**Product**
A bare frame kit for a 5-inch FPV racing quadcopter. The team adds motors, electronics, cameras and battery.

**Who needs it and why**
Racing teams and flying schools that fly every week, crash often and pay for their own repairs. They want to be back in the air between heats, from a small box of spares.

**Goals and targets**
- 300 kits a year
- Bare frame 160 g at most; about 0.75 kg ready to fly
- Bare frame fits a 240 x 240 x 60 mm case compartment
- Full thrust: 17 N per motor; a motor station may lift 0.5 mm at most
- Hard manoeuvres and landings: 9 g on the battery and action camera
- One crashed corner repaired in 10 minutes with hex keys, boards left in place
- Few kinds of spares
- Used on gravel and damp grass

**Must accept**
- 127 mm propellers: at least 20 mm between neighbouring discs, none over the central body
- Motors of 33 g, M3 holes on 16 or 19 mm circles, foot up to 26 mm across
- Boards on 30.5 mm (M3) and 20 mm (M2) square patterns, at the centre and in the tail; centre stack up to 18 mm high
- Flight camera 19 to 22 mm wide, 10 g, one M2 screw each side, tilt set by hand
- Action camera of 160 g on the standard three-prong mount with M5 bolt
- Strapped battery of 230 g
- Two video antennas with 3 mm stems; a receiver T antenna or two 3 mm whip tubes

**Cost**
- 120 dollars a kit at the works, including its share of tooling

**Maker**
- A small sheet-routing and plastics-moulding shop, which makes every shaped piece in house
- It holds no carbon-fibre sheet, and its printer cannot run rubbery filament

## Design

## What the crashes and propellers ask for

Each arm sees 17 N upward at its motor. At 9 g the 230 g battery weighs 20 N and the 160 g action camera 14 N. Crashes are certain, so I decide what breaks and how it is replaced before I save grams.

The body must carry a 30.5 mm board pattern in the tail. At 40 mm wide, it leaves 3.15 mm of sheet outside the M3 holes. A propeller disc has a radius of 63.5 mm, so each motor must stand more than 63.5 + 20 = 83.5 mm from the centreline.

## Choosing the layout

| Question | Option | Result |
|---|---|---|
| Arm directions | Square X | Needs a 242 mm wheelbase for 2 mm beside the body; free arm length grows from 74.5 to 80.4 mm, so it bends about a quarter more |
| | **Wide X, arms 42° from the cross axis** | 230 mm wheelbase gives the same 2 mm |
| Arms and body | One routed plate | Lighter, but one broken corner means stripping every board |
| | **Four separate arms between two plates** | Two screws free an arm; costs a clamp plate and eight nuts |
| Soft fittings | Hard printed plastic | Too stiff for a guard that snaps over an arm by hand |
| | **Moulded TPU** | Flexible, but needs moulds |

On the wide X, a wheelbase below 225 mm would put the discs over the body. At 230 mm the motors are 171 mm apart across and 154 mm fore and aft, so the closest discs are 27 mm apart.

## Arms that break alone

The arm is flat sheet, 5 mm thick, tapering from 12 mm at the root to about 10 mm at the neck. Bottom and clamp plates hold it out to 40.5 mm from the centre.

Stress is highest at the outer screw hole: 17 N x 79.3 mm over a section of 8.2 x 5 mm gives 39 MPa. Phenolic laminate stands about 100 MPa in bending, so it would carry the thrust. A 9 g landing on one corner puts 0.75 kg x 88 m/s² = 66 N on the arm, or about 153 MPa, and would break phenolic.

Phenolic falls short in stiffness too. With 8 GPa and a mean width of 11 mm, 17 x 74.5³ / (3 x 8,000 x 114.6) gives about 2.6 mm of lift, against 0.5 mm allowed. It would need 9 mm sheet. That would add about 34 g to four phenolic arms of 42 g together and take the frame from 132 to 166 g, over its limit. A carbon laminate of 50 GPa would bend about 0.4 mm at 5 mm thick, but its root also flexes between the softer plates, over the 32.6 mm from their edge to the inner screw: 17 x 74.5² x 32.6 / (3 x 50,000 x 125) adds up to 0.16 mm. With most fibres laid along the arm, a laminate reaches 90 GPa and the sum falls to about 0.3 mm.

So the arms are routed from 5 mm carbon laminate of at least 90 GPa along the arm, which stands 400 MPa or more in bending and so survives the corner landing too, even if the hole's edge doubles the 153 MPa to 306. At 1.6 g/cm³ the four weigh 50 g, 8 g more than in phenolic. The shop holds no carbon sheet and buys it in; the sheet, and extraction for its dust, add to the kit's cost. The sum leaves out the bending of the plates themselves. The arms only meet at the centre, so across it the plates alone carry 2 x 17 x 85.5 = 2,907 N·mm, in a material with under a tenth of the arms' stiffness. That may use up the 0.2 mm left, so a pull of 17 N at a motor station has to prove the lift. If it shows more than 0.5 mm, the bottom and clamp plates must be made thicker. A stronger arm also passes more of a crash on to the phenolic plates; whether it still breaks before them is to be tested.

The roots are right-angled points that meet at the centre with 0.1 mm between them. After a side blow they bear on their neighbours. One arm shape serves all four corners, with two turned over, so a team stocks one spare.

## Boards that stay put

Two M3 x 12 screws per arm enter from below and reach broaching nuts in the clamp plate. The boards hide the inner four, so the nuts must hold themselves.

The board screws are countersunk into the clamp plate's underside and do not enter the arms. An arm can therefore slide out beneath the stack. Holes through bottom plate and arm admit a key to their heads. The price is that board screws must be fitted before the clamp plate goes down.

Columns are 28 mm long. Less the 5 mm arm and 2 mm clamp plate, that leaves 21 mm for the stack. A 25 mm column would leave exactly 18 mm and no clearance.

## Battery deck and cameras

The battery pad's middle lies within 2 mm of the middle columns. If the whole 20 N fell between two column pairs instead, the 2 mm top plate would see 20 x 61.2 / 4 = 306 N·mm. Across the 18 mm of sheet beside its window, that is 26 MPa.

Each flight-camera cheek is a sleeve on a round nose column, with a bore of 4.95 mm on 5 mm. Turning both by hand, 4° in or 8° out, moves their bosses from 20 mm apart to about 19 or 22 mm. Friction holds them.

The action camera's prongs stand on a soft base over the front four columns. Its screws are tightened until the ears are squeezed by 0.3 mm, then kept by thread locker.

## Pieces and how they are made

At 300 kits a year, flat sheet needs no tooling, so the arms and plates are routed. Moulds are the large cost. Each fitting gets a single-cavity mould, and the slanted antenna bores are drilled afterwards, which spares extra slides.

| Piece | Count | Material | Process and its demand |
|---|---|---|---|
| Arm, 5 mm | 4 | Carbon laminate, bought-in sheet | Routed along its main fibres, with dust extraction; rounded inside corners |
| Bottom plate, 2.5 mm | 1 | Phenolic laminate | Routed; 1.2 mm corners in windows |
| Clamp plate, 2 mm | 1 | Phenolic laminate | Routed, countersunk from one side |
| Top plate, 2 mm | 1 | Phenolic laminate | Routed |
| Arm guard | 4 | TPU, 95 Shore A | Moulded; peels off its core |
| Camera cheeks | 1 right, 1 left | TPU | Moulded |
| Action camera base | 1 | TPU | Moulded; drafted prongs |
| Antenna bases | 2 kinds, 1 each | TPU | Moulded, then drilled |
| Battery pad, 2.5 mm | 1 | Foam | Die cut |
| Columns, 5 x 28 mm | 8 | Aluminium 6061-T6 | Bought, anodised |
| M3 broaching nuts | 8 | Steel C45 | Bought, zinc plated |
| M3 button screws | 8 x 12 mm, 12 x 8 mm, 4 x 10 mm | Steel | Bought |

## Leads and antennas

Motor wires are taped along the arms. The battery lead drops through the top plate's forked tail and is tied to two slotted tongues. Two tubes point the video antennas 45° up and 20° down; their leads enter from the tail bay. Below them, a second base holds the T antenna or whip tubes. Nine hexagonal vents open the floor under the tail boards.

## Assembly and field repair

1. Press the nuts into the clamp plate and insert the board screws.
2. Lay arms on the bottom plate, add the clamp plate and drive the arm screws from below.
3. Screw on the columns; push on the receiver base, video base and cheeks.
4. Fit the top plate, action camera base and pad.
5. Push on the guards.

For a broken arm, free its wires, unscrew the motor, draw two arm screws and slide the arm out. Boards and top plate stay.

## Check against the brief

| Target | Verdict |
|---|---|
| 160 g | Met: about 140 to 147 g, to be weighed; with four motors, battery and both cameras about 0.68 kg, so 0.75 kg ready to fly leaves the team some 70 g for electronics, propellers and leads |
| 240 x 240 x 60 mm | Met: about 209 x 210 x 52 mm |
| Propeller clearance | Met: 27 mm between discs, 2 mm beside the body in plan |
| 0.5 mm lift at 17 N | Not yet shown: the carbon arms bend about 0.3 mm by the sum, but the phenolic plates' own bending comes on top; a 17 N pull has to prove the total |
| 9 g loads | Top plate holds, at 26 MPa of about 100; an arm survives a 9 g landing on one corner, at 153 MPa of 400; floor plate, clamp plate and soft camera base to be tested |
| Motor fit | Met: slots span both circles; a 26 mm foot only just clears the guard, whose soft lip gives if the foot touches it |
| Board patterns and 18 mm stack | Met: both patterns in both bays; 21 mm high |
| Flight camera | Widths met by turning the cheeks; grip and tilt range to be tested |
| Action camera mount | Met: 3 mm middle prong, 3.2 mm gaps, M5 |
| Battery | Seat and strap room provided; strap hold to be tested |
| Antennas | Seats provided; grip to be tested |
| 10-minute repair | To be tested |
| Few spares | Met: one arm, one guard and one column shape; the cheeks remain handed |
| Gravel and damp grass | Soft feet and anodised columns help, but the screw heads under the floor clear flat ground by only 5 - 2.5 - 1.65 = 0.85 mm, so gravel will strike them: the guards need deeper feet, for which the case has height; water uptake at cut laminate edges to be tested |
| 300 a year, 120 dollars | Not costed; untooled sheet, one arm shape, stock hardware and drilled bores serve it, while the moulds, the carbon sheet and its dust extraction weigh against it and have to be priced before release |

Other trade-offs remain. Changing a cheek or antenna base means lifting the top plate, and only friction keeps a cheek from turning when no camera is fitted.

design.py (build123d, millimetres) builds the pieces and their assembly, and ends with product, the parts list, where each made piece names the folder of its shop programs. Its other words: bodies: what moves as one, the first standing still; joins: how the copies of a body hold; joints: a tree, each at 0 in the pose drawn; holds_by: the pair that keeps a setting, or hand, or load; order: each copy with the way it comes from, and how far; show: about six seconds of the product at work; carries: the load of its use; yearly: how many are made in a year; spec: the ratings, loads, sizes and flows of such a product.

FILE: design.py
"""Frame kit for a 5-inch FPV quadcopter. +x is its right side, +y its nose."""
import math

from build123d import *


# Layout
WHEELBASE = 230
MOTOR_AT = WHEELBASE / 2
ARM_ANGLE = 42  # from the cross axis: a wide X
ARM_T, BOTTOM_T, CLAMP_T, TOP_T = 5, 2.5, 2, 2
FOOT_H = 5  # guard, below the arm
COLUMN_D, COLUMN_L = 5, 28
COLUMN_X, TAIL_X = 14.7, 11
NOSE_Y, FRONT_Y, MIDDLE_Y, TAIL_Y = 78.5, 32, -29.3, -90.5
ARM_SCREWS_AT = (7.9, 35.7)  # from the centre, along each arm
M2_CLEAR, M3_CLEAR, M5_CLEAR = 2.2, 3.2, 5.2
BOARD_PATTERNS = ((30.5, M3_CLEAR), (20, M2_CLEAR))  # FPV stack standards: 30.5 x 30.5 M3 and 20 x 20 M2
BOARD_SINKS = (6.4, 4.4)  # for DIN 7991 M3 and M2 heads, under the clamp plate
CORNER_R = 1.2  # inside corners of routed plates

# Soft fittings
DRAFT = 0.5
SQUEEZE = 0.2  # by which a soft seat is smaller than what it grips
LEAD_IN, DRILL_ANGLE = 0.4, 118
SLEEVE_BORE = COLUMN_D - 0.1  # of the antenna bases: two thumbs push them down the knurl
ANTENNA_D = 3  # stem of a video antenna, and a whip tube
ANTENNA_BORE = ANTENNA_D - SQUEEZE  # over 3 to 5 of length, it holds with about 20 N

# Arm; lengths beyond the neck count from the motor axis
ROOT_W, NECK_W, POINT_R, SHOULDER_R = 12, 10.2, 1, 2
ROOT_GAP = 0.1  # between neighbouring roots
MOTOR_PCD = (16, 19)  # M3 motor patterns 16 and 19
SHAFT_HOLE_D = 6.4
NECK_AT, NECK_R = -17.5, 20
PAD_CORNERS = [(-7, 10.6, 3), (0, 9, 15), (7.3, 10.6, 6), (28.5, 0, 5.5)]  # along, across, radius
TIP_WINDOW = [(10.7, 3.2, 1.4), (20, 0, 1.4)]

# Clamp plate and bottom plate
LOBE_L, LOBE_R, WAIST_W, VALLEY_R = 40.5, 2, 37.4, 4
NUT_SEAT_D = 4.2  # the hole that an M3 broaching nut cuts its splines into
BODY_W, FLARE_R = 40, 9
BOTTOM_NOSE = [(0, 72.5, 6), (11, 82.5, 3), (17.3, 83.5, 3.5), (BODY_W / 2, 74, 3)]  # its tips
BOTTOM_TAIL = [(BODY_W / 2, -84, 3), (13.8, -95, 3)]  # its rear edge
RIB_W, WINDOW_W = 4, 9.2
BOTTOM_WINDOWS = [(31.5, 51.5), (14.5, 25.5), (-14.5, -34)]  # from and to, beside the middle rib
VIDEO_Y = -57  # middle of the tail bay
VENT_AF, VENT_PITCH, VENT_ROWS = 6.3, 8.1, (1, 2, 3, 2, 1)

# Top plate; the action camera base has the same nose
TOP_W, LUG_W, TOP_REAR_W = 33, 36, 31.6
TOP_NOSE = [(0, 65, 4), (13.5, 84.5, 3.5), (18.4, 80.5, 3), (LUG_W / 2, 73, 2), (TOP_W / 2, 71, 2), (TOP_W / 2, 55, 2), (LUG_W / 2, 53, 2)]  # the notch's root
TOP_SIDE = [(LUG_W / 2, 19.5, 2), (TOP_W / 2, 17.5, 2), (TOP_W / 2, -22, 2), (17.6, -24, 2), (17.6, -35, 2), (TOP_REAR_W / 2, -38, 2),
            (TOP_REAR_W / 2, -80, 2), (16.5, -81.5, 2), (16.5, -87, 2)]
TOP_FORK = [(11, -97, 1.5), (7.5, -96.5, 1.5), (6, -91.5, 2), (2.4, -86.8, 1), (2.4, -81.5, 0.8), (3.7, -80.4, 0.8), (7.6, -85.6, 0.8),
            (7.6, -79.3, 1), (0, -69.6, 2)]
TIE_SLOT, TIE_SLOT_W = ((4.3, -85.1), (5.5, -86.7)), 1.8
DECK_WINDOW_W, DECK_WINDOW_R = 13.6, 1.5
DECK_WINDOWS = [(8.6, -4.8), (-9.8, -23.2), (-36.7, -64)]  # from and to, in top plate and pad
NOSE_WINDOW = (40.3, 13)

# Battery pad
PAD_T, PAD_W, PAD_FRONT, PAD_REAR, PAD_R = 2.5, 34, 11.7, -67.2, 1.5
PAD_NOTCH_W, PAD_NOTCH_DEPTH, PAD_NOTCH_R = 9, 10.4, 3.2  # lets the middle screws out; the depth is to where its flanks would meet
PAD_SCALLOP, PAD_SCALLOP_DEPTH, PAD_SCALLOP_R = 5.5, 4.7, 3.5  # rear corners
PAD_NICK, PAD_SMALL_R = (2.2, 2.6), 1

# Arm guard; lengths count from the motor axis
GUARD_WALL, GUARD_CAP, GUARD_MOUTH = 1.6, 1.8, 3.5  # the walls hug the pad's outer lobes and end below the motor's seat
CAP_EDGE, CAP_CHAMFER = [(12.7, 0, 8), (16.5, 13, 0)], 0.5  # clears a motor's foot up to 26 across; its bell turns above the cap
CAP_LEAD = (1.6, 0.8)  # long, high: lifts the cap onto the arm's tip
HEEL = (-4.9, 0, 4)  # clear of the inner motor screws; pulled down, it frees the guard with the motor in place
SOLE_SET_BACK = 1.8
PEG_D, PEG_H = 6.3, 2.8  # its outer side catches in the arm's shaft hole
PEG_RAMP = 30  # its inner side slopes down to the foot, so that the arm's tip bends the heel aside
WELL_D = 6  # right through the foot: all four M3 x 8 motor screws bear on the arm

# Camera cheek; sizes from its column's axis and the bottom plate
CAMERA_W = 20  # FPV camera standard, between the bosses; toed 4 degrees in or 8 out, they take 19 or 22
CHEEK_GAP, BOSS_D = 22.2, 5  # between the webs, and the boss on each
CHEEK_D, CHEEK_T, CHEEK_BLEND = 7.7, 1.8, 4
CHEEK_BORE, CHEEK_H = COLUMN_D - 0.05, COLUMN_L + SQUEEZE  # a light grip, and pinched between the plates: fingers can toe it
CHEEK_EDGE = [(-8.2, 0, 0), (-11, 6.5, 10), (-21, 23, 3), (-19, CHEEK_H, 0)]  # its top
CAMERA_AT = (-8, 15.5)  # M2 side screw
CAMERA_RECESS_D, CAMERA_RECESS = 8, 0.4

# Action camera base: GoPro three-prong standard, M5
BASE_T, BASE_EDGE_R = 2, 0.5
BASE_REAR = [(LUG_W / 2, 22, 3.4), (0, 45.5, 3)]
PRONG_Y, PRONG_Z, PRONG_D = 57, 10.4, 13.6
PRONG_T, PRONG_GAP, PRONGS_W = 3, 3.2, 19  # at the height of the bolt
PRONG_BLEND, PRONG_ROOT_R = 1.8, 0.8  # fore and aft, and at the sides
M5_NUT_AF, NUT_POCKET = 8, 2.4

# Antenna bases; lengths count from the tail columns
SLEEVE_R = 4
RECEIVER_T, BRIDGE_Y = 6, (-4, -8)
EYE_X, EYE_W, EYE_AT, EYE_D, EYE_HOLE_D = 13.8, 4.2, (-16.4, 1.3), 9.2, 5.4
EYE_SHOULDER, EYE_SLANT = 2.9, 62
SOCKET_AT, SOCKET_ANGLE, SOCKET_D, SOCKET_L = (17.6, -11.8), 38, 5.4, 8
WHIP_ANGLE, WHIP_DEPTH, WIRE_D, WIRE_L = 48, 5, 1.6, 16  # the tube's seat, and the wire's way from it past the column into the bay
STALK_BLEND = 2
ARCH_W, ARCH_H = 14, 3  # for the antenna's lead
RECEIVER_SIDE = [(7, BRIDGE_Y[0], 2), (9, 0, 0), (14.8, 0.5, 0), (EYE_X + EYE_W / 2, -6, 0)]
VIDEO_H = COLUMN_L - RECEIVER_T + SQUEEZE  # the top plate clamps both bases
VIDEO_BACK, VIDEO_FRONT, BOW_END, BOW_BLEND = -9.8, -5.2, -1.4, 1.2
TUBE_ROOT, TUBE_ANGLES, TUBE_FROM, TUBE_L = (-4, 14.6), (45, -20), 3.6, 20.6
TUBE_D, TUBE_LIP, TUBE_BLEND = (7.8, 6.2), 0.6, 0.8
TUBE_BORE, TUBE_BORE_L = 3.2, 15  # guides the stem down to the throat that grips it
WEB_T, WEB_BACK = 3.4, -15.4
LEAD_SLOT, LEAD_FLARE = (3, 6), 3  # wide, high: the receiver's lead may pass here too

# Bought: ISO 7380 M3 button screws, M3 broaching nuts and knurled M3 standoffs
THREAD_D, THREAD_PITCH = 3, 0.5
ARM_SCREW_L, COLUMN_SCREW_L, BASE_SCREW_L = 12, 8, 10
HEAD_D, HEAD_H, HEAD_RIM, HEAD_FLAT_D, HEAD_R = 5.7, 1.65, 0.3, 2.6, 3
KEY_AF, KEY_DEPTH, TIP_CHAMFER = 2, 1.1, 0.35
NUT_D, NUT_H, NUT_CHAMFER = 6.3, 1.5, 0.2
NUT_SHANK_D, NUT_SHANK_L, NUT_SPLINES = 4.6, 1.5, 18
THREAD_L, COLUMN_CHAMFER = 8, 0.3
KNURL_L, KNURL_STARTS, KNURL_ANGLE, KNURL_DEPTH = 24, 12, 25, 0.15

# Heights above the floor
ARM_Z = FOOT_H
BOTTOM_Z = ARM_Z - BOTTOM_T
CLAMP_Z = ARM_Z + ARM_T
TOP_Z = ARM_Z + COLUMN_L
DECK_Z = TOP_Z + TOP_T

ARM_ANGLES = (ARM_ANGLE, 180 - ARM_ANGLE, 180 + ARM_ANGLE, -ARM_ANGLE)
COLUMNS = [(side * x, y) for x, y in ((COLUMN_X, NOSE_Y), (COLUMN_X, FRONT_Y), (COLUMN_X, MIDDLE_Y), (TAIL_X, TAIL_Y)) for side in (1, -1)]
SLOPE = math.tan(math.radians(ARM_ANGLE))
LEAN = math.tan(math.radians(DRAFT))
DRILL_POINT = 1 / math.tan(math.radians(DRILL_ANGLE / 2))  # depth over radius
STANDING = (Align.CENTER, Align.CENTER, Align.MIN)


def turned(x, y, angle=ARM_ANGLE):
    """A point along and across an arm, in the frame's plan."""
    c, s = math.cos(math.radians(angle)), math.sin(math.radians(angle))
    return x * c - y * s, x * s + y * c


ARM_SCREWS = [turned(at, 0, angle) for angle in ARM_ANGLES for at in ARM_SCREWS_AT]
WAIST = (WAIST_W / 2, WAIST_W / 2 * SLOPE - ROOT_W / 2 / math.cos(math.radians(ARM_ANGLE)), CORNER_R)
LOBE_CORNER = (*turned(LOBE_L, -ROOT_W / 2), LOBE_R)


def left_too(corners):
    """A right half and its mirror image."""
    return corners + [(-x, y, r) for x, y, r in reversed(corners) if x]


def rear_too(corners):
    """Corners at +y and their mirror image."""
    return corners + [(x, -y, r) for x, y, r in reversed(corners) if y]


def outline(corners):
    """A sketch through corners (x, y, radius)."""
    area = sum(a[0] * b[1] - b[0] * a[1] for a, b in zip(corners, corners[1:] + corners[:1]))
    with BuildSketch(mode=Mode.PRIVATE) as sketch:
        Polygon(*[(x, y) for x, y, _ in (corners if area > 0 else corners[::-1])], align=None)
        for x, y, r in corners:
            if r:
                fillet(sketch.vertices().sort_by_distance((x, y, 0))[0], r)
    return sketch.sketch


def board_holes(y):
    """Both board patterns, centred at y."""
    with BuildSketch(mode=Mode.PRIVATE) as sketch:
        for pitch, d in BOARD_PATTERNS:
            with Locations((0, y)), GridLocations(pitch, pitch, 2, 2):
                Circle(d / 2)
    return sketch.sketch


def deck_windows(spans):
    with BuildSketch(mode=Mode.PRIVATE) as sketch:
        for front, rear in spans:
            with Locations((0, (front + rear) / 2)):
                RectangleRounded(DECK_WINDOW_W, front - rear, DECK_WINDOW_R)
    return sketch.sketch


def motor_slots(width, angles):
    """Radial slots about the motor axis."""
    with BuildSketch(mode=Mode.PRIVATE) as sketch:
        for angle in angles:
            with Locations(turned(sum(MOTOR_PCD) / 4, 0, angle)):
                SlotCenterToCenter((MOTOR_PCD[1] - MOTOR_PCD[0]) / 2, width, rotation=angle)
    return sketch.sketch


def arm_outline():
    """About the motor axis. The root is a right angle that comes to bear on a neighbour after a side blow"""
    x, y = turned(ROOT_GAP / 2, ROOT_GAP / 2, -ARM_ANGLE)
    x, half = x - MOTOR_AT, ROOT_W / 2
    root = [(x + (half + y) / SLOPE, -half, SHOULDER_R), (x, y, POINT_R), (x + (half - y) * SLOPE, half, SHOULDER_R)]
    return outline(root + rear_too([(NECK_AT, NECK_W / 2, NECK_R), *PAD_CORNERS]))


def make_arm():
    """One shape for all four places: two are turned over."""
    with BuildPart() as arm:
        with BuildSketch():
            with Locations((MOTOR_AT, 0)):
                add(arm_outline())
                Circle(SHAFT_HOLE_D / 2, mode=Mode.SUBTRACT)
                add(motor_slots(M3_CLEAR, (45, 135, 225, 315)), mode=Mode.SUBTRACT)
                add(outline(rear_too(TIP_WINDOW)), mode=Mode.SUBTRACT)
        extrude(amount=ARM_T)
        with Locations(*[(at, 0, ARM_T) for at in ARM_SCREWS_AT]):
            Hole(M3_CLEAR / 2)
        for pitch, d in BOARD_PATTERNS:  # a key reaches the heads of the board screws through the root
            with Locations((*turned(pitch / 2, pitch / 2, -ARM_ANGLE), ARM_T)):
                Hole(d / 2)
    return arm.part


def make_bottom_plate():
    x, y = LOBE_CORNER[:2]
    flare = (BODY_W / 2, y + (x - BODY_W / 2) / SLOPE, FLARE_R)
    with BuildPart() as plate:
        with BuildSketch():
            add(outline(left_too(BOTTOM_NOSE + rear_too([flare, LOBE_CORNER, WAIST]) + BOTTOM_TAIL)))
            for near, far in BOTTOM_WINDOWS:  # their ends run with the arms
                rise = math.copysign(WINDOW_W * SLOPE, near)
                window = [(RIB_W / 2, near), (RIB_W / 2 + WINDOW_W, near + rise), (RIB_W / 2 + WINDOW_W, far + rise), (RIB_W / 2, far)]
                for side in (1, -1):
                    add(outline([(side * x, y, CORNER_R) for x, y in window]), mode=Mode.SUBTRACT)
            vent = outline([(*turned(0, VENT_AF / math.sqrt(3), 60 * k), CORNER_R) for k in range(6)])
            for row, count in enumerate(VENT_ROWS):
                with Locations((0, VIDEO_Y + (row - len(VENT_ROWS) // 2) * VENT_PITCH * math.sqrt(3) / 2)), GridLocations(VENT_PITCH, 0, count, 1):
                    add(vent, mode=Mode.SUBTRACT)
            add(board_holes(VIDEO_Y), mode=Mode.SUBTRACT)
            add(board_holes(0), mode=Mode.SUBTRACT)
        extrude(amount=BOTTOM_T)
        with Locations(*[(x, y, BOTTOM_T) for x, y in COLUMNS + ARM_SCREWS]):
            Hole(M3_CLEAR / 2)
    return plate.part


def make_clamp_plate():
    """Underside up. The board screws are sunk into it and stand on it alone, so an arm slides out from under the stack."""
    valley = (0, ROOT_W / 2 / math.cos(math.radians(ARM_ANGLE)), VALLEY_R)
    with BuildPart() as plate:
        extrude(outline(left_too(rear_too([valley, (*turned(LOBE_L, ROOT_W / 2), LOBE_R), LOBE_CORNER, WAIST]))), amount=CLAMP_T)
        with Locations(*[(x, y, CLAMP_T) for x, y in ARM_SCREWS]):
            Hole(NUT_SEAT_D / 2)
        for (pitch, d), sink in zip(BOARD_PATTERNS, BOARD_SINKS):
            with Locations((0, 0, CLAMP_T)), GridLocations(pitch, pitch, 2, 2):
                CounterSinkHole(d / 2, sink / 2, counter_sink_angle=90)
    return plate.part


def make_top_plate():
    with BuildPart() as plate:
        with BuildSketch():
            add(outline(left_too(TOP_NOSE + TOP_SIDE + TOP_FORK)))
            add(deck_windows([NOSE_WINDOW, *DECK_WINDOWS]), mode=Mode.SUBTRACT)
            (x0, y0), (x1, y1) = TIE_SLOT
            for side in (1, -1):  # for a tie round the battery lead
                SlotCenterPoint((side * (x0 + x1) / 2, (y0 + y1) / 2), (side * x1, y1), TIE_SLOT_W, mode=Mode.SUBTRACT)
        extrude(amount=TOP_T)
        with Locations(*[(x, y, TOP_T) for x, y in COLUMNS]):
            Hole(M3_CLEAR / 2)
    return plate.part


def make_battery_pad():
    x = PAD_W / 2
    notch = [(x, MIDDLE_Y + PAD_NOTCH_W / 2, PAD_SMALL_R), (x - PAD_NOTCH_DEPTH, MIDDLE_Y, PAD_NOTCH_R), (x, MIDDLE_Y - PAD_NOTCH_W / 2, PAD_SMALL_R)]
    scallop = [(x, PAD_REAR + PAD_SCALLOP, PAD_SMALL_R), (x - PAD_SCALLOP_DEPTH, PAD_REAR + PAD_SCALLOP_DEPTH, PAD_SCALLOP_R), (x - PAD_SCALLOP, PAD_REAR, PAD_SMALL_R)]
    half, (front, rear), (mouth, depth) = DECK_WINDOW_W / 2, DECK_WINDOWS[1], PAD_NICK
    nick = [(0, mouth), (-depth, mouth - depth), (mouth - depth, -depth), (mouth, 0)]  # in the middle window's rear left corner
    middle = [*[(x, y, DECK_WINDOW_R) for x, y in ((half, rear), (half, front), (-half, front))], *[(x - half, y + rear, PAD_SMALL_R) for x, y in nick]]
    with BuildPart() as pad:
        with BuildSketch():
            add(outline(left_too([(x, PAD_FRONT, PAD_R), *notch, *scallop])))
            add(deck_windows(DECK_WINDOWS[::2]), mode=Mode.SUBTRACT)
            add(outline(middle), mode=Mode.SUBTRACT)
        extrude(amount=PAD_T)
    return pad.part


def make_arm_guard():
    """A soft boot. About the motor axis, z = 0 at the arm's underside."""
    pocket_h, cap_at = ARM_T - SQUEEZE, CAP_EDGE[0][0]
    with BuildSketch() as pocket:
        add(arm_outline())
        offset(amount=-SQUEEZE / 2)
    with BuildSketch() as shoe:
        add(pocket.sketch)
        offset(amount=GUARD_WALL)
    with BuildSketch() as toe:
        add(shoe.sketch)
        split(bisect_by=Plane.YZ.offset(GUARD_MOUTH))
    mouth = toe.edges().sort_by(Axis.X)[0].length / 2
    with BuildPart() as guard:
        # foot, leaning back from the tip and narrowing to the heel
        extrude(shoe.sketch, amount=math.hypot(FOOT_H, SOLE_SET_BACK), dir=Vector(-SOLE_SET_BACK, 0, -FOOT_H).normalized())
        extrude(outline(rear_too([HEEL, (GUARD_MOUTH, mouth, 0), (PAD_CORNERS[-1][0], 3 * mouth, 0)])), amount=-FOOT_H, mode=Mode.INTERSECT)
        extrude(motor_slots(WELL_D, (45, -45)), amount=-FOOT_H, mode=Mode.SUBTRACT)
        # walls and cap round the arm's tip
        extrude(toe.sketch, amount=pocket_h + GUARD_CAP)
        chamfer(guard.faces().sort_by(Axis.Z)[-1].edges().filter_by(lambda e: e.center().X > GUARD_MOUTH + 0.1), CAP_CHAMFER)
        extrude(pocket.sketch, amount=pocket_h, mode=Mode.SUBTRACT)
        extrude(Plane.XY.offset(pocket_h) * outline(rear_too([*CAP_EDGE, (0, CAP_EDGE[-1][1], 0)])), amount=GUARD_CAP, mode=Mode.SUBTRACT)
        lead = [(cap_at, pocket_h, 0), (cap_at + CAP_LEAD[0], pocket_h, 0), (cap_at, pocket_h + CAP_LEAD[1], 0)]
        extrude(Plane.XZ * outline(lead), amount=mouth, both=True, mode=Mode.SUBTRACT)
        with BuildPart():
            Cylinder(PEG_D / 2, PEG_H, align=STANDING)
            split(bisect_by=Plane((-SHAFT_HOLE_D / 2, 0, 0)).rotated((0, -PEG_RAMP, 0)), keep=Keep.BOTTOM)
    return guard.part


def lead_in(bore):
    """The cone at the foot of a sleeve's bore."""
    return Cone(bore / 2 + LEAD_IN, bore / 2, LEAD_IN, align=STANDING, mode=Mode.SUBTRACT)


def make_right_cheek():
    """A closed sleeve that grips its column, and a web for the camera's side screw."""
    inner, boss_h = CHEEK_GAP / 2 - COLUMN_X, (CHEEK_GAP - CAMERA_W) / 2
    back = min(y for y, _, _ in CHEEK_EDGE)
    boss = Plane((inner - boss_h, *CAMERA_AT), z_dir=(1, 0, 0))
    with BuildPart() as cheek:
        with BuildSketch() as plan:
            with Locations((inner, 0)):
                Circle(CHEEK_D / 2, align=(Align.MIN, Align.CENTER))
                Rectangle(CHEEK_T, -back, align=(Align.MIN, Align.MAX))
            fillet(plan.vertices().sort_by_distance((inner + CHEEK_T, -CHEEK_D / 2, 0))[0], CHEEK_BLEND)
            Circle(CHEEK_BORE / 2, mode=Mode.SUBTRACT)
        extrude(amount=CHEEK_H)
        extrude(Plane.YZ * outline([*CHEEK_EDGE, (CHEEK_D, CHEEK_H, 0), (CHEEK_D, 0, 0)]), amount=CHEEK_D, both=True, mode=Mode.INTERSECT)
        lead_in(CHEEK_BORE)
        with Locations(boss):
            Cone(BOSS_D / 2, BOSS_D / 2 + boss_h, boss_h, align=STANDING)
            Cylinder(M2_CLEAR / 2, boss_h + CHEEK_T, align=STANDING, mode=Mode.SUBTRACT)
        with BuildSketch(boss.offset(boss_h + CHEEK_T - CAMERA_RECESS)):
            Circle(CAMERA_RECESS_D / 2)
        extrude(amount=CHEEK_D, mode=Mode.SUBTRACT)
    return cheek.part


def make_left_cheek():
    # the mirror image of the right one
    with BuildPart() as cheek:
        add(mirror(make_right_cheek(), about=Plane.YZ, mode=Mode.PRIVATE))
    return cheek.part


def make_action_camera_base():
    r = PRONG_D / 2
    spread, taper = (PRONG_Z - BASE_T) * LEAN, PRONG_D * LEAN
    flank = lambda at, way, blend: [(at + way * spread, BASE_T, blend), (at - way * taper, PRONG_Z + PRONG_D, 0)][::way]
    with BuildPart() as base:
        # the prongs from the side, then from behind
        with BuildSketch(Plane.YZ):
            with Locations((PRONG_Y, 0)):
                foot = r + spread + PRONG_BLEND
                add(outline(left_too([(foot, 0, 0), (foot, BASE_T, 0), (r + spread, BASE_T, PRONG_BLEND), (r, PRONG_Z, 0)])))
            with Locations((PRONG_Y, PRONG_Z)):
                Circle(r)
                Circle(M5_CLEAR / 2, mode=Mode.SUBTRACT)
        extrude(amount=PRONGS_W, both=True)
        sides = [*flank(PRONGS_W / 2, 1, PRONG_ROOT_R), *flank(PRONG_T / 2 + PRONG_GAP, -1, PRONG_ROOT_R), *flank(PRONG_T / 2, 1, PRONG_ROOT_R)]
        foot = PRONGS_W / 2 + 2 * PRONG_ROOT_R
        extrude(Plane.XZ.offset(-PRONG_Y) * outline(left_too([(foot, 0, 0), (foot, BASE_T, 0), *sides])), amount=PRONG_D, both=True, mode=Mode.INTERSECT)
        with BuildPart() as plate:
            extrude(outline(left_too(TOP_NOSE + BASE_REAR)), amount=BASE_T)
            fillet(plate.edges().group_by(Axis.Z)[-1], BASE_EDGE_R)
        with BuildSketch(Plane.YZ.offset(NUT_POCKET - PRONGS_W / 2)):  # for the M5 nut
            with Locations((PRONG_Y, PRONG_Z)):
                RegularPolygon(M5_NUT_AF / 2, 6, major_radius=False, rotation=30)
        extrude(amount=-2 * NUT_POCKET, mode=Mode.SUBTRACT)
        with Locations(*[(x, y, BASE_T) for x, y in COLUMNS[:4]]):
            Hole(M3_CLEAR / 2)
    return base.part


def socket_mouth(angle):
    """The mouth of the right whip socket, looking outward."""
    return Plane((*SOCKET_AT, RECEIVER_T - SOCKET_D / 2), x_dir=(*turned(1, 0, angle), 0), z_dir=(*turned(0, -1, angle), 0))


def make_receiver_antenna_base(drilled=True):
    """Two eyes for a T antenna, and two slanted sockets for whip tubes."""
    inner, outer = EYE_X - EYE_W / 2, EYE_X + EYE_W / 2
    eye_y, eye_z = EYE_AT
    with BuildPart() as base:
        with BuildSketch():
            add(outline([(0, BRIDGE_Y[0], 0), *RECEIVER_SIDE, (outer, eye_y, 0), (inner, eye_y, 0), (inner, BRIDGE_Y[1], STALK_BLEND), (0, BRIDGE_Y[1], 0)]))
            with Locations((TAIL_X, 0)):
                Circle(SLEEVE_R)
        extrude(amount=RECEIVER_T)
        with BuildSketch(Plane.YZ.offset(inner)):
            with Locations(EYE_AT):
                Circle(EYE_D / 2)
                add(outline([(-EYE_SHOULDER, RECEIVER_T - eye_z, 0), (*turned(0, EYE_D / 2, EYE_SLANT), 0), (0, 0, 0), (0, RECEIVER_T - eye_z, 0)]))
        extrude(amount=EYE_W)
        with BuildSketch(socket_mouth(SOCKET_ANGLE)):
            Circle(SOCKET_D / 2)
            Rectangle(SOCKET_D, SOCKET_D / 2, align=(Align.CENTER, Align.MIN))
        extrude(amount=-SOCKET_L)
        if drilled:
            seat, wire = ANTENNA_BORE / 2, WIRE_D / 2
            side = [(0, 1), (seat + LEAD_IN + 1, 1), (seat, -LEAD_IN), (seat, -WHIP_DEPTH), (wire, -WHIP_DEPTH - (seat - wire) * DRILL_POINT), (wire, -WIRE_L), (0, -WIRE_L)]
            bore = socket_mouth(WHIP_ANGLE)
            revolve(bore * (Plane.XZ * outline([(r, z, 0) for r, z in side])), Axis(bore.origin, bore.z_dir), mode=Mode.SUBTRACT)
        with BuildSketch(Plane.YZ):
            with Locations(EYE_AT):
                Circle(EYE_HOLE_D / 2)
        extrude(amount=2 * outer, mode=Mode.SUBTRACT)
        with Locations((TAIL_X, 0, RECEIVER_T)):
            Hole(SLEEVE_BORE / 2)
        with Locations((TAIL_X, 0)):
            lead_in(SLEEVE_BORE)
        mirror(about=Plane.YZ)
        with BuildSketch(Plane.XZ):
            with BuildLine():
                ThreePointArc((-ARCH_W / 2, 0), (0, ARCH_H), (ARCH_W / 2, 0))
                Line((ARCH_W / 2, 0), (-ARCH_W / 2, 0))
            make_face()
        extrude(amount=-BRIDGE_Y[1], mode=Mode.SUBTRACT)
    return base.part


def tube_planes():
    """The root of each video antenna's tube, looking outward."""
    return [Plane((0, *TUBE_ROOT), x_dir=(1, 0, 0), z_dir=(0, *turned(-1, 0, -angle))) for angle in TUBE_ANGLES]


def make_video_antenna_base(drilled=True):
    """A bow between the tail columns, with a tube for each of two antennas."""
    tubes = tube_planes()
    rise = -VIDEO_BACK - SLEEVE_R
    bow_r = (TAIL_X**2 + rise**2) / (2 * rise) + SLEEVE_R  # tangent to both sleeves
    x, y = turned(SLEEVE_R, 0, -math.degrees(math.acos(TAIL_X / (bow_r - SLEEVE_R))))
    with BuildPart() as base:
        with BuildSketch() as plan:
            with BuildLine():
                ThreePointArc((-TAIL_X - x, y), (0, VIDEO_BACK), (TAIL_X + x, y))
                Line((TAIL_X + x, y), (TAIL_X, BOW_END))
                ThreePointArc((TAIL_X, BOW_END), (0, VIDEO_FRONT), (-TAIL_X, BOW_END))
                Line((-TAIL_X, BOW_END), (-TAIL_X - x, y))
            make_face()
            with GridLocations(2 * TAIL_X, 0, 2, 1):
                Circle(SLEEVE_R)
            fillet(plan.vertices().sort_by_distance((0, VIDEO_FRONT, 0))[:2], BOW_BLEND)
        extrude(amount=VIDEO_H, taper=DRAFT)
        with GridLocations(2 * TAIL_X, 0, 2, 1):
            Hole(SLEEVE_BORE / 2)
            lead_in(SLEEVE_BORE)
        for tube in tubes:
            with BuildPart() as stem:
                with Locations(tube.offset(TUBE_FROM)):
                    Cone(TUBE_D[0] / 2, TUBE_D[1] / 2, TUBE_L - TUBE_FROM, align=STANDING)
                fillet(stem.edges().sort_by(Axis(tube.origin, tube.z_dir))[-1], TUBE_LIP)
                split(bisect_by=Plane.XZ.offset(0.5 - VIDEO_FRONT))
        low, high = sorted(TUBE_ROOT[1] + (TUBE_ROOT[0] - WEB_BACK) * math.tan(math.radians(angle)) for angle in TUBE_ANGLES)
        with BuildSketch(Plane.XY.offset(low), mode=Mode.PRIVATE) as rib:
            SlotOverall(-2 * WEB_BACK, WEB_T, rotation=90)
        between = outline([(VIDEO_BACK + 1, TUBE_ROOT[1], 0), (WEB_BACK, low, 0), (WEB_BACK, high, 0), (VIDEO_BACK + 1, VIDEO_H - 2, 0)])
        add(extrude(rib.sketch, amount=high - low, mode=Mode.PRIVATE) & extrude(Plane.YZ * between, amount=WEB_T, both=True, mode=Mode.PRIVATE))
        fillet(base.edges().filter_by(GeomType.BSPLINE).filter_by(lambda e: e.center().Y < VIDEO_BACK + 1), TUBE_BLEND)
        if drilled:  # both tubes open into the tail bay
            with Locations(*[tube.offset(TUBE_L) for tube in tubes]):
                Cylinder(TUBE_BORE / 2, TUBE_BORE_L, align=(Align.CENTER, Align.CENTER, Align.MAX), mode=Mode.SUBTRACT)
            with Locations(*[tube.offset(TUBE_L - TUBE_BORE_L) for tube in tubes]):
                CounterSinkHole(ANTENNA_BORE / 2, TUBE_BORE / 2, depth=TUBE_L - TUBE_BORE_L, counter_sink_angle=DRILL_ANGLE)
        with BuildSketch(Plane.XZ) as slot:
            SlotOverall(2 * LEAD_SLOT[1], LEAD_SLOT[0], rotation=90)
            Rectangle(TAIL_X, LEAD_SLOT[1], align=(Align.CENTER, Align.MAX))
            fillet(slot.vertices().sort_by_distance((0, 0, 0))[:2], LEAD_FLARE)
        extrude(amount=1 - VIDEO_BACK, mode=Mode.SUBTRACT)
    return base.part


def make_column():
    """A stock standoff: M3 at both ends, diamond knurl between."""
    r = COLUMN_D / 2
    twist = math.degrees(KNURL_L * math.tan(math.radians(KNURL_ANGLE)) / r)
    with BuildSketch(Plane.XY.offset((COLUMN_L - KNURL_L) / 2)) as vees:
        with PolarLocations(r + KNURL_DEPTH, KNURL_STARTS, start_angle=180 / KNURL_STARTS):
            RegularPolygon(2 * KNURL_DEPTH, 4)
    with BuildPart() as column:
        Cylinder(r, COLUMN_L, align=STANDING)
        chamfer(column.edges().filter_by(GeomType.CIRCLE), COLUMN_CHAMFER)
        for hand in (1, -1):
            grooves = [Solid.extrude_linear_with_rotation(vee, (0, 0, 0), (0, 0, KNURL_L), hand * twist) for vee in vees.sketch.faces()]
            add(grooves, rotation=(0, 0, hand * 90 / KNURL_STARTS), mode=Mode.SUBTRACT)
        with Locations((0, 0, THREAD_L / 2), (0, 0, COLUMN_L - THREAD_L / 2)):
            Cylinder(THREAD_D / 2, THREAD_L, mode=Mode.SUBTRACT)
    return column.part


def make_button_screw(length):
    r, rim, crown = THREAD_D / 2, (HEAD_D / 2, HEAD_RIM), (HEAD_FLAT_D / 2, HEAD_H)
    with BuildPart() as screw:
        with BuildSketch(Plane.XZ):
            with BuildLine():
                Polyline(crown, (0, HEAD_H), (0, -length), (r - TIP_CHAMFER, -length), (r, TIP_CHAMFER - length), (r, 0), (HEAD_D / 2, 0), rim)
                RadiusArc(rim, crown, -HEAD_R)
            make_face()
        revolve(axis=Axis.Z)
        with BuildSketch(Plane.XY.offset(HEAD_H)):
            RegularPolygon(KEY_AF / 2, 6, major_radius=False)
        extrude(amount=-KEY_DEPTH, mode=Mode.SUBTRACT)
    return screw.part


def make_press_nut():
    """A broaching nut: the splines of its shank cut into the laminate and keep it from turning."""
    with BuildPart() as nut:
        Cylinder(NUT_D / 2, NUT_H, align=STANDING)
        chamfer(nut.edges().sort_by(Axis.Z)[-1], NUT_CHAMFER)
        with BuildSketch():
            Polygon(*[turned((NUT_SHANK_D, NUT_SEAT_D)[k % 2] / 2, 0, 180 * k / NUT_SPLINES) for k in range(2 * NUT_SPLINES)], align=None)
        extrude(amount=-NUT_SHANK_L)
        Hole(THREAD_D / 2)
    return nut.part


if __name__ == "__main__":
    arm, column, guard, nut = make_arm(), make_column(), make_arm_guard(), make_press_nut()
    arm_screw, column_screw, base_screw = map(make_button_screw, (ARM_SCREW_L, COLUMN_SCREW_L, BASE_SCREW_L))
    face_up, face_down = Location((0, 0, ARM_Z)), Location((0, 0, CLAMP_Z), (180, 0, 0))
    assembly = Compound(children=[
        Location((0, 0, BOTTOM_Z)) * make_bottom_plate(),  # Bottom plate-1
        *[Rot(0, 0, angle) * lie * arm for angle, lie in zip(ARM_ANGLES, (face_up, face_down) * 2)],  # Arm
        Location((0, 0, CLAMP_Z + CLAMP_T), (180, 0, 0)) * make_clamp_plate(),  # Clamp plate-1
        *[Location((x, y, CLAMP_Z + CLAMP_T)) * nut for x, y in ARM_SCREWS],  # Press nut
        *[Location((x, y, BOTTOM_Z), (180, 0, 0)) * arm_screw for x, y in ARM_SCREWS],  # Arm screw
        *[Location((x, y, ARM_Z)) * column for x, y in COLUMNS],  # Column
        *[Location((x, y, BOTTOM_Z), (180, 0, 0)) * column_screw for x, y in COLUMNS],  # Column screw
        Location((0, TAIL_Y, ARM_Z)) * make_receiver_antenna_base(),  # Receiver antenna base-1
        Location((0, TAIL_Y, ARM_Z + RECEIVER_T)) * make_video_antenna_base(),  # Video antenna base-1
        Location((COLUMN_X, NOSE_Y, ARM_Z)) * make_right_cheek(),  # Right cheek-1
        Location((-COLUMN_X, NOSE_Y, ARM_Z)) * make_left_cheek(),  # Left cheek-1
        Location((0, 0, TOP_Z)) * make_top_plate(),  # Top plate-1
        *[Location((x, y, DECK_Z)) * column_screw for x, y in COLUMNS[4:]],  # Column screw
        Location((0, 0, DECK_Z)) * make_action_camera_base(),  # Action camera base-1
        *[Location((x, y, DECK_Z + BASE_T)) * base_screw for x, y in COLUMNS[:4]],  # Base screw
        Location((0, 0, DECK_Z)) * make_battery_pad(),  # Battery pad-1
        *[Location((*turned(MOTOR_AT, 0, angle), ARM_Z), (0, 0, angle)) * guard for angle in ARM_ANGLES],  # Arm guard
    ])


def copies(name, first, last):
    return [f"{name}-{k}" for k in range(first, last + 1)]


def tapped(start, end):
    return {"male": False, "d": THREAD_D, "pitch": THREAD_PITCH, "from": [0, 0, start], "to": [0, 0, end]}


UP, DOWN = [0, 0, 1], [0, 0, -1]
THRUST_N, BATTERY_N, CAMERA_N = 17, 20, 14  # one 2207 motor at full power; a 230 g pack and a 160 g camera at 9 g
PHENOLIC = {"material": "phenolic laminate", "finish": "#575968 plastic"}
CARBON = {"material": "carbon fibre laminate", "finish": "#575968 plastic"}  # bought-in sheet, at least 90 GPa along the arm
SOFT = {"material": "TPU", "finish": "#c4c3c8 plastic"}  # 95 Shore A, moulded, as the printer takes no TPU

product = {
    "name": "5-inch FPV quadcopter frame",
    "yearly": 300,
    "pieces": {
        "Bottom plate": {"folder": "bottom_plate", **PHENOLIC},
        "Arm": {"folder": "arm", **CARBON},
        "Clamp plate": {"folder": "clamp_plate", **PHENOLIC},
        "Top plate": {"folder": "top_plate", **PHENOLIC},
        "Arm guard": {"folder": "arm_guard", **SOFT},
        "Right cheek": {"folder": "right_cheek", **SOFT},
        "Left cheek": {"folder": "left_cheek", **SOFT},
        "Action camera base": {"folder": "action_camera_base", **SOFT},
        "Receiver antenna base": {"folder": "receiver_antenna_base", **SOFT},
        "Video antenna base": {"folder": "video_antenna_base", **SOFT},
        "Battery pad": {"folder": "battery_pad", "material": "foam", "finish": "#474653 plastic"},
        "Column": {"bought": f"knurled round aluminium standoff M3, {COLUMN_D} x {COLUMN_L}, tapped at both ends", "material": "aluminium 6061-T6", "finish": "#25232e anodised",
                   "grams": 1.15, "threads": [tapped(0, THREAD_L), tapped(COLUMN_L, COLUMN_L - THREAD_L)]},
        "Press nut": {"bought": f"broaching press nut M3 for laminate, splined shank {NUT_SHANK_D} x {NUT_SHANK_L}", "material": "steel C45", "finish": "zinc steel",
                      "grams": 0.4, "threads": [tapped(-NUT_SHANK_L, NUT_H)]},
        "Arm screw": {"bought": f"ISO7380 M3x{ARM_SCREW_L}", "finish": "blackened steel"},
        "Column screw": {"bought": f"ISO7380 M3x{COLUMN_SCREW_L}", "finish": "blackened steel"},
        "Base screw": {"bought": f"ISO7380 M3x{BASE_SCREW_L}", "finish": "blackened steel"},
    },
    "bodies": {"frame": ["Bottom plate-1"], "right cheek": ["Right cheek-1"], "left cheek": ["Left cheek-1"]},
    # The kit is sold without motors, boards or cables, so it has no drives. Each cheek sits on one round column, so fingers can toe it to the camera's width.
    "joints": [
        {"name": "right swivel", "type": "hinge", "on": "frame", "moves": "right cheek", "at": [*COLUMNS[0], ARM_Z], "axis": UP, "holds_by": ["Right cheek-1", "Column-1"]},
        {"name": "left swivel", "type": "hinge", "on": "frame", "moves": "left cheek", "at": [*COLUMNS[1], ARM_Z], "axis": DOWN, "holds_by": ["Left cheek-1", "Column-2"]},
    ],
    # Every screw goes in with removable thread locker: at 1 N m on laminate, and until it squeezes the camera base's soft ear by 0.3. No join says so
    "joins": [
        *[[nut, "Clamp plate-1", "press"] for nut in copies("Press nut", 1, 8)],
        *[[guard, arm, "snap"] for guard, arm in zip(copies("Arm guard", 1, 4), copies("Arm", 1, 4))],
        *[[base, column, "press"] for base in ("Receiver antenna base-1", "Video antenna base-1") for column in copies("Column", 7, 8)],
        ["Battery pad-1", "Top plate-1", "glue"],  # its self-adhesive back
    ],
    "order": [
        {"put": ["Bottom plate-1"]},
        *[{"put": [arm], "from": UP, "travel": 20} for arm in copies("Arm", 1, 4)],
        {"group": "clamp", "steps": [{"put": ["Clamp plate-1"]}, {"put": copies("Press nut", 1, 8), "from": UP, "travel": 10}]},
        {"put": ["@clamp"], "from": UP, "travel": 20},
        {"put": copies("Arm screw", 1, 8), "from": DOWN, "travel": 20},
        {"put": copies("Column", 1, 8), "from": UP, "travel": 20},
        {"put": copies("Column screw", 1, 8), "from": DOWN, "travel": 15},
        {"put": ["Receiver antenna base-1"], "from": UP, "travel": 40},
        {"put": ["Video antenna base-1"], "from": UP, "travel": 35},
        {"put": ["Right cheek-1", "Left cheek-1"], "from": UP, "travel": 35},
        {"put": ["Top plate-1"], "from": UP, "travel": 20},
        {"put": copies("Column screw", 9, 12), "from": UP, "travel": 15},
        {"put": ["Action camera base-1"], "from": UP, "travel": 20},
        {"put": copies("Base screw", 1, 4), "from": UP, "travel": 25},
        {"put": ["Battery pad-1"], "from": UP, "travel": 20},
        *[{"put": [guard], "from": [*turned(1, 0, angle), 0], "travel": 35} for guard, angle in zip(copies("Arm guard", 1, 4), ARM_ANGLES)],
    ],
    "show": [
        {"move": {"right swivel": toe, "left swivel": toe}, "seconds": 1.5} for toe in (30, 8, -4, 0)
    ],
    "carries": [{"on": ["Battery pad-1"], "newtons": BATTERY_N}, {"on": ["Action camera base-1"], "newtons": CAMERA_N}],
    "spec": {
        "grams": 140,
        "mates": [["Clamp plate-1", "holes 30.5"], ["Clamp plate-1", "holes 20"], ["Bottom plate-1", "holes 30.5"], ["Bottom plate-1", "holes 20"]],
        "loads": [{"on": arm, "newtons": THRUST_N, "way": UP, "at": [*turned(MOTOR_AT, 0, angle), CLAMP_Z]} for arm, angle in zip(copies("Arm", 1, 4), ARM_ANGLES)],
    },
}
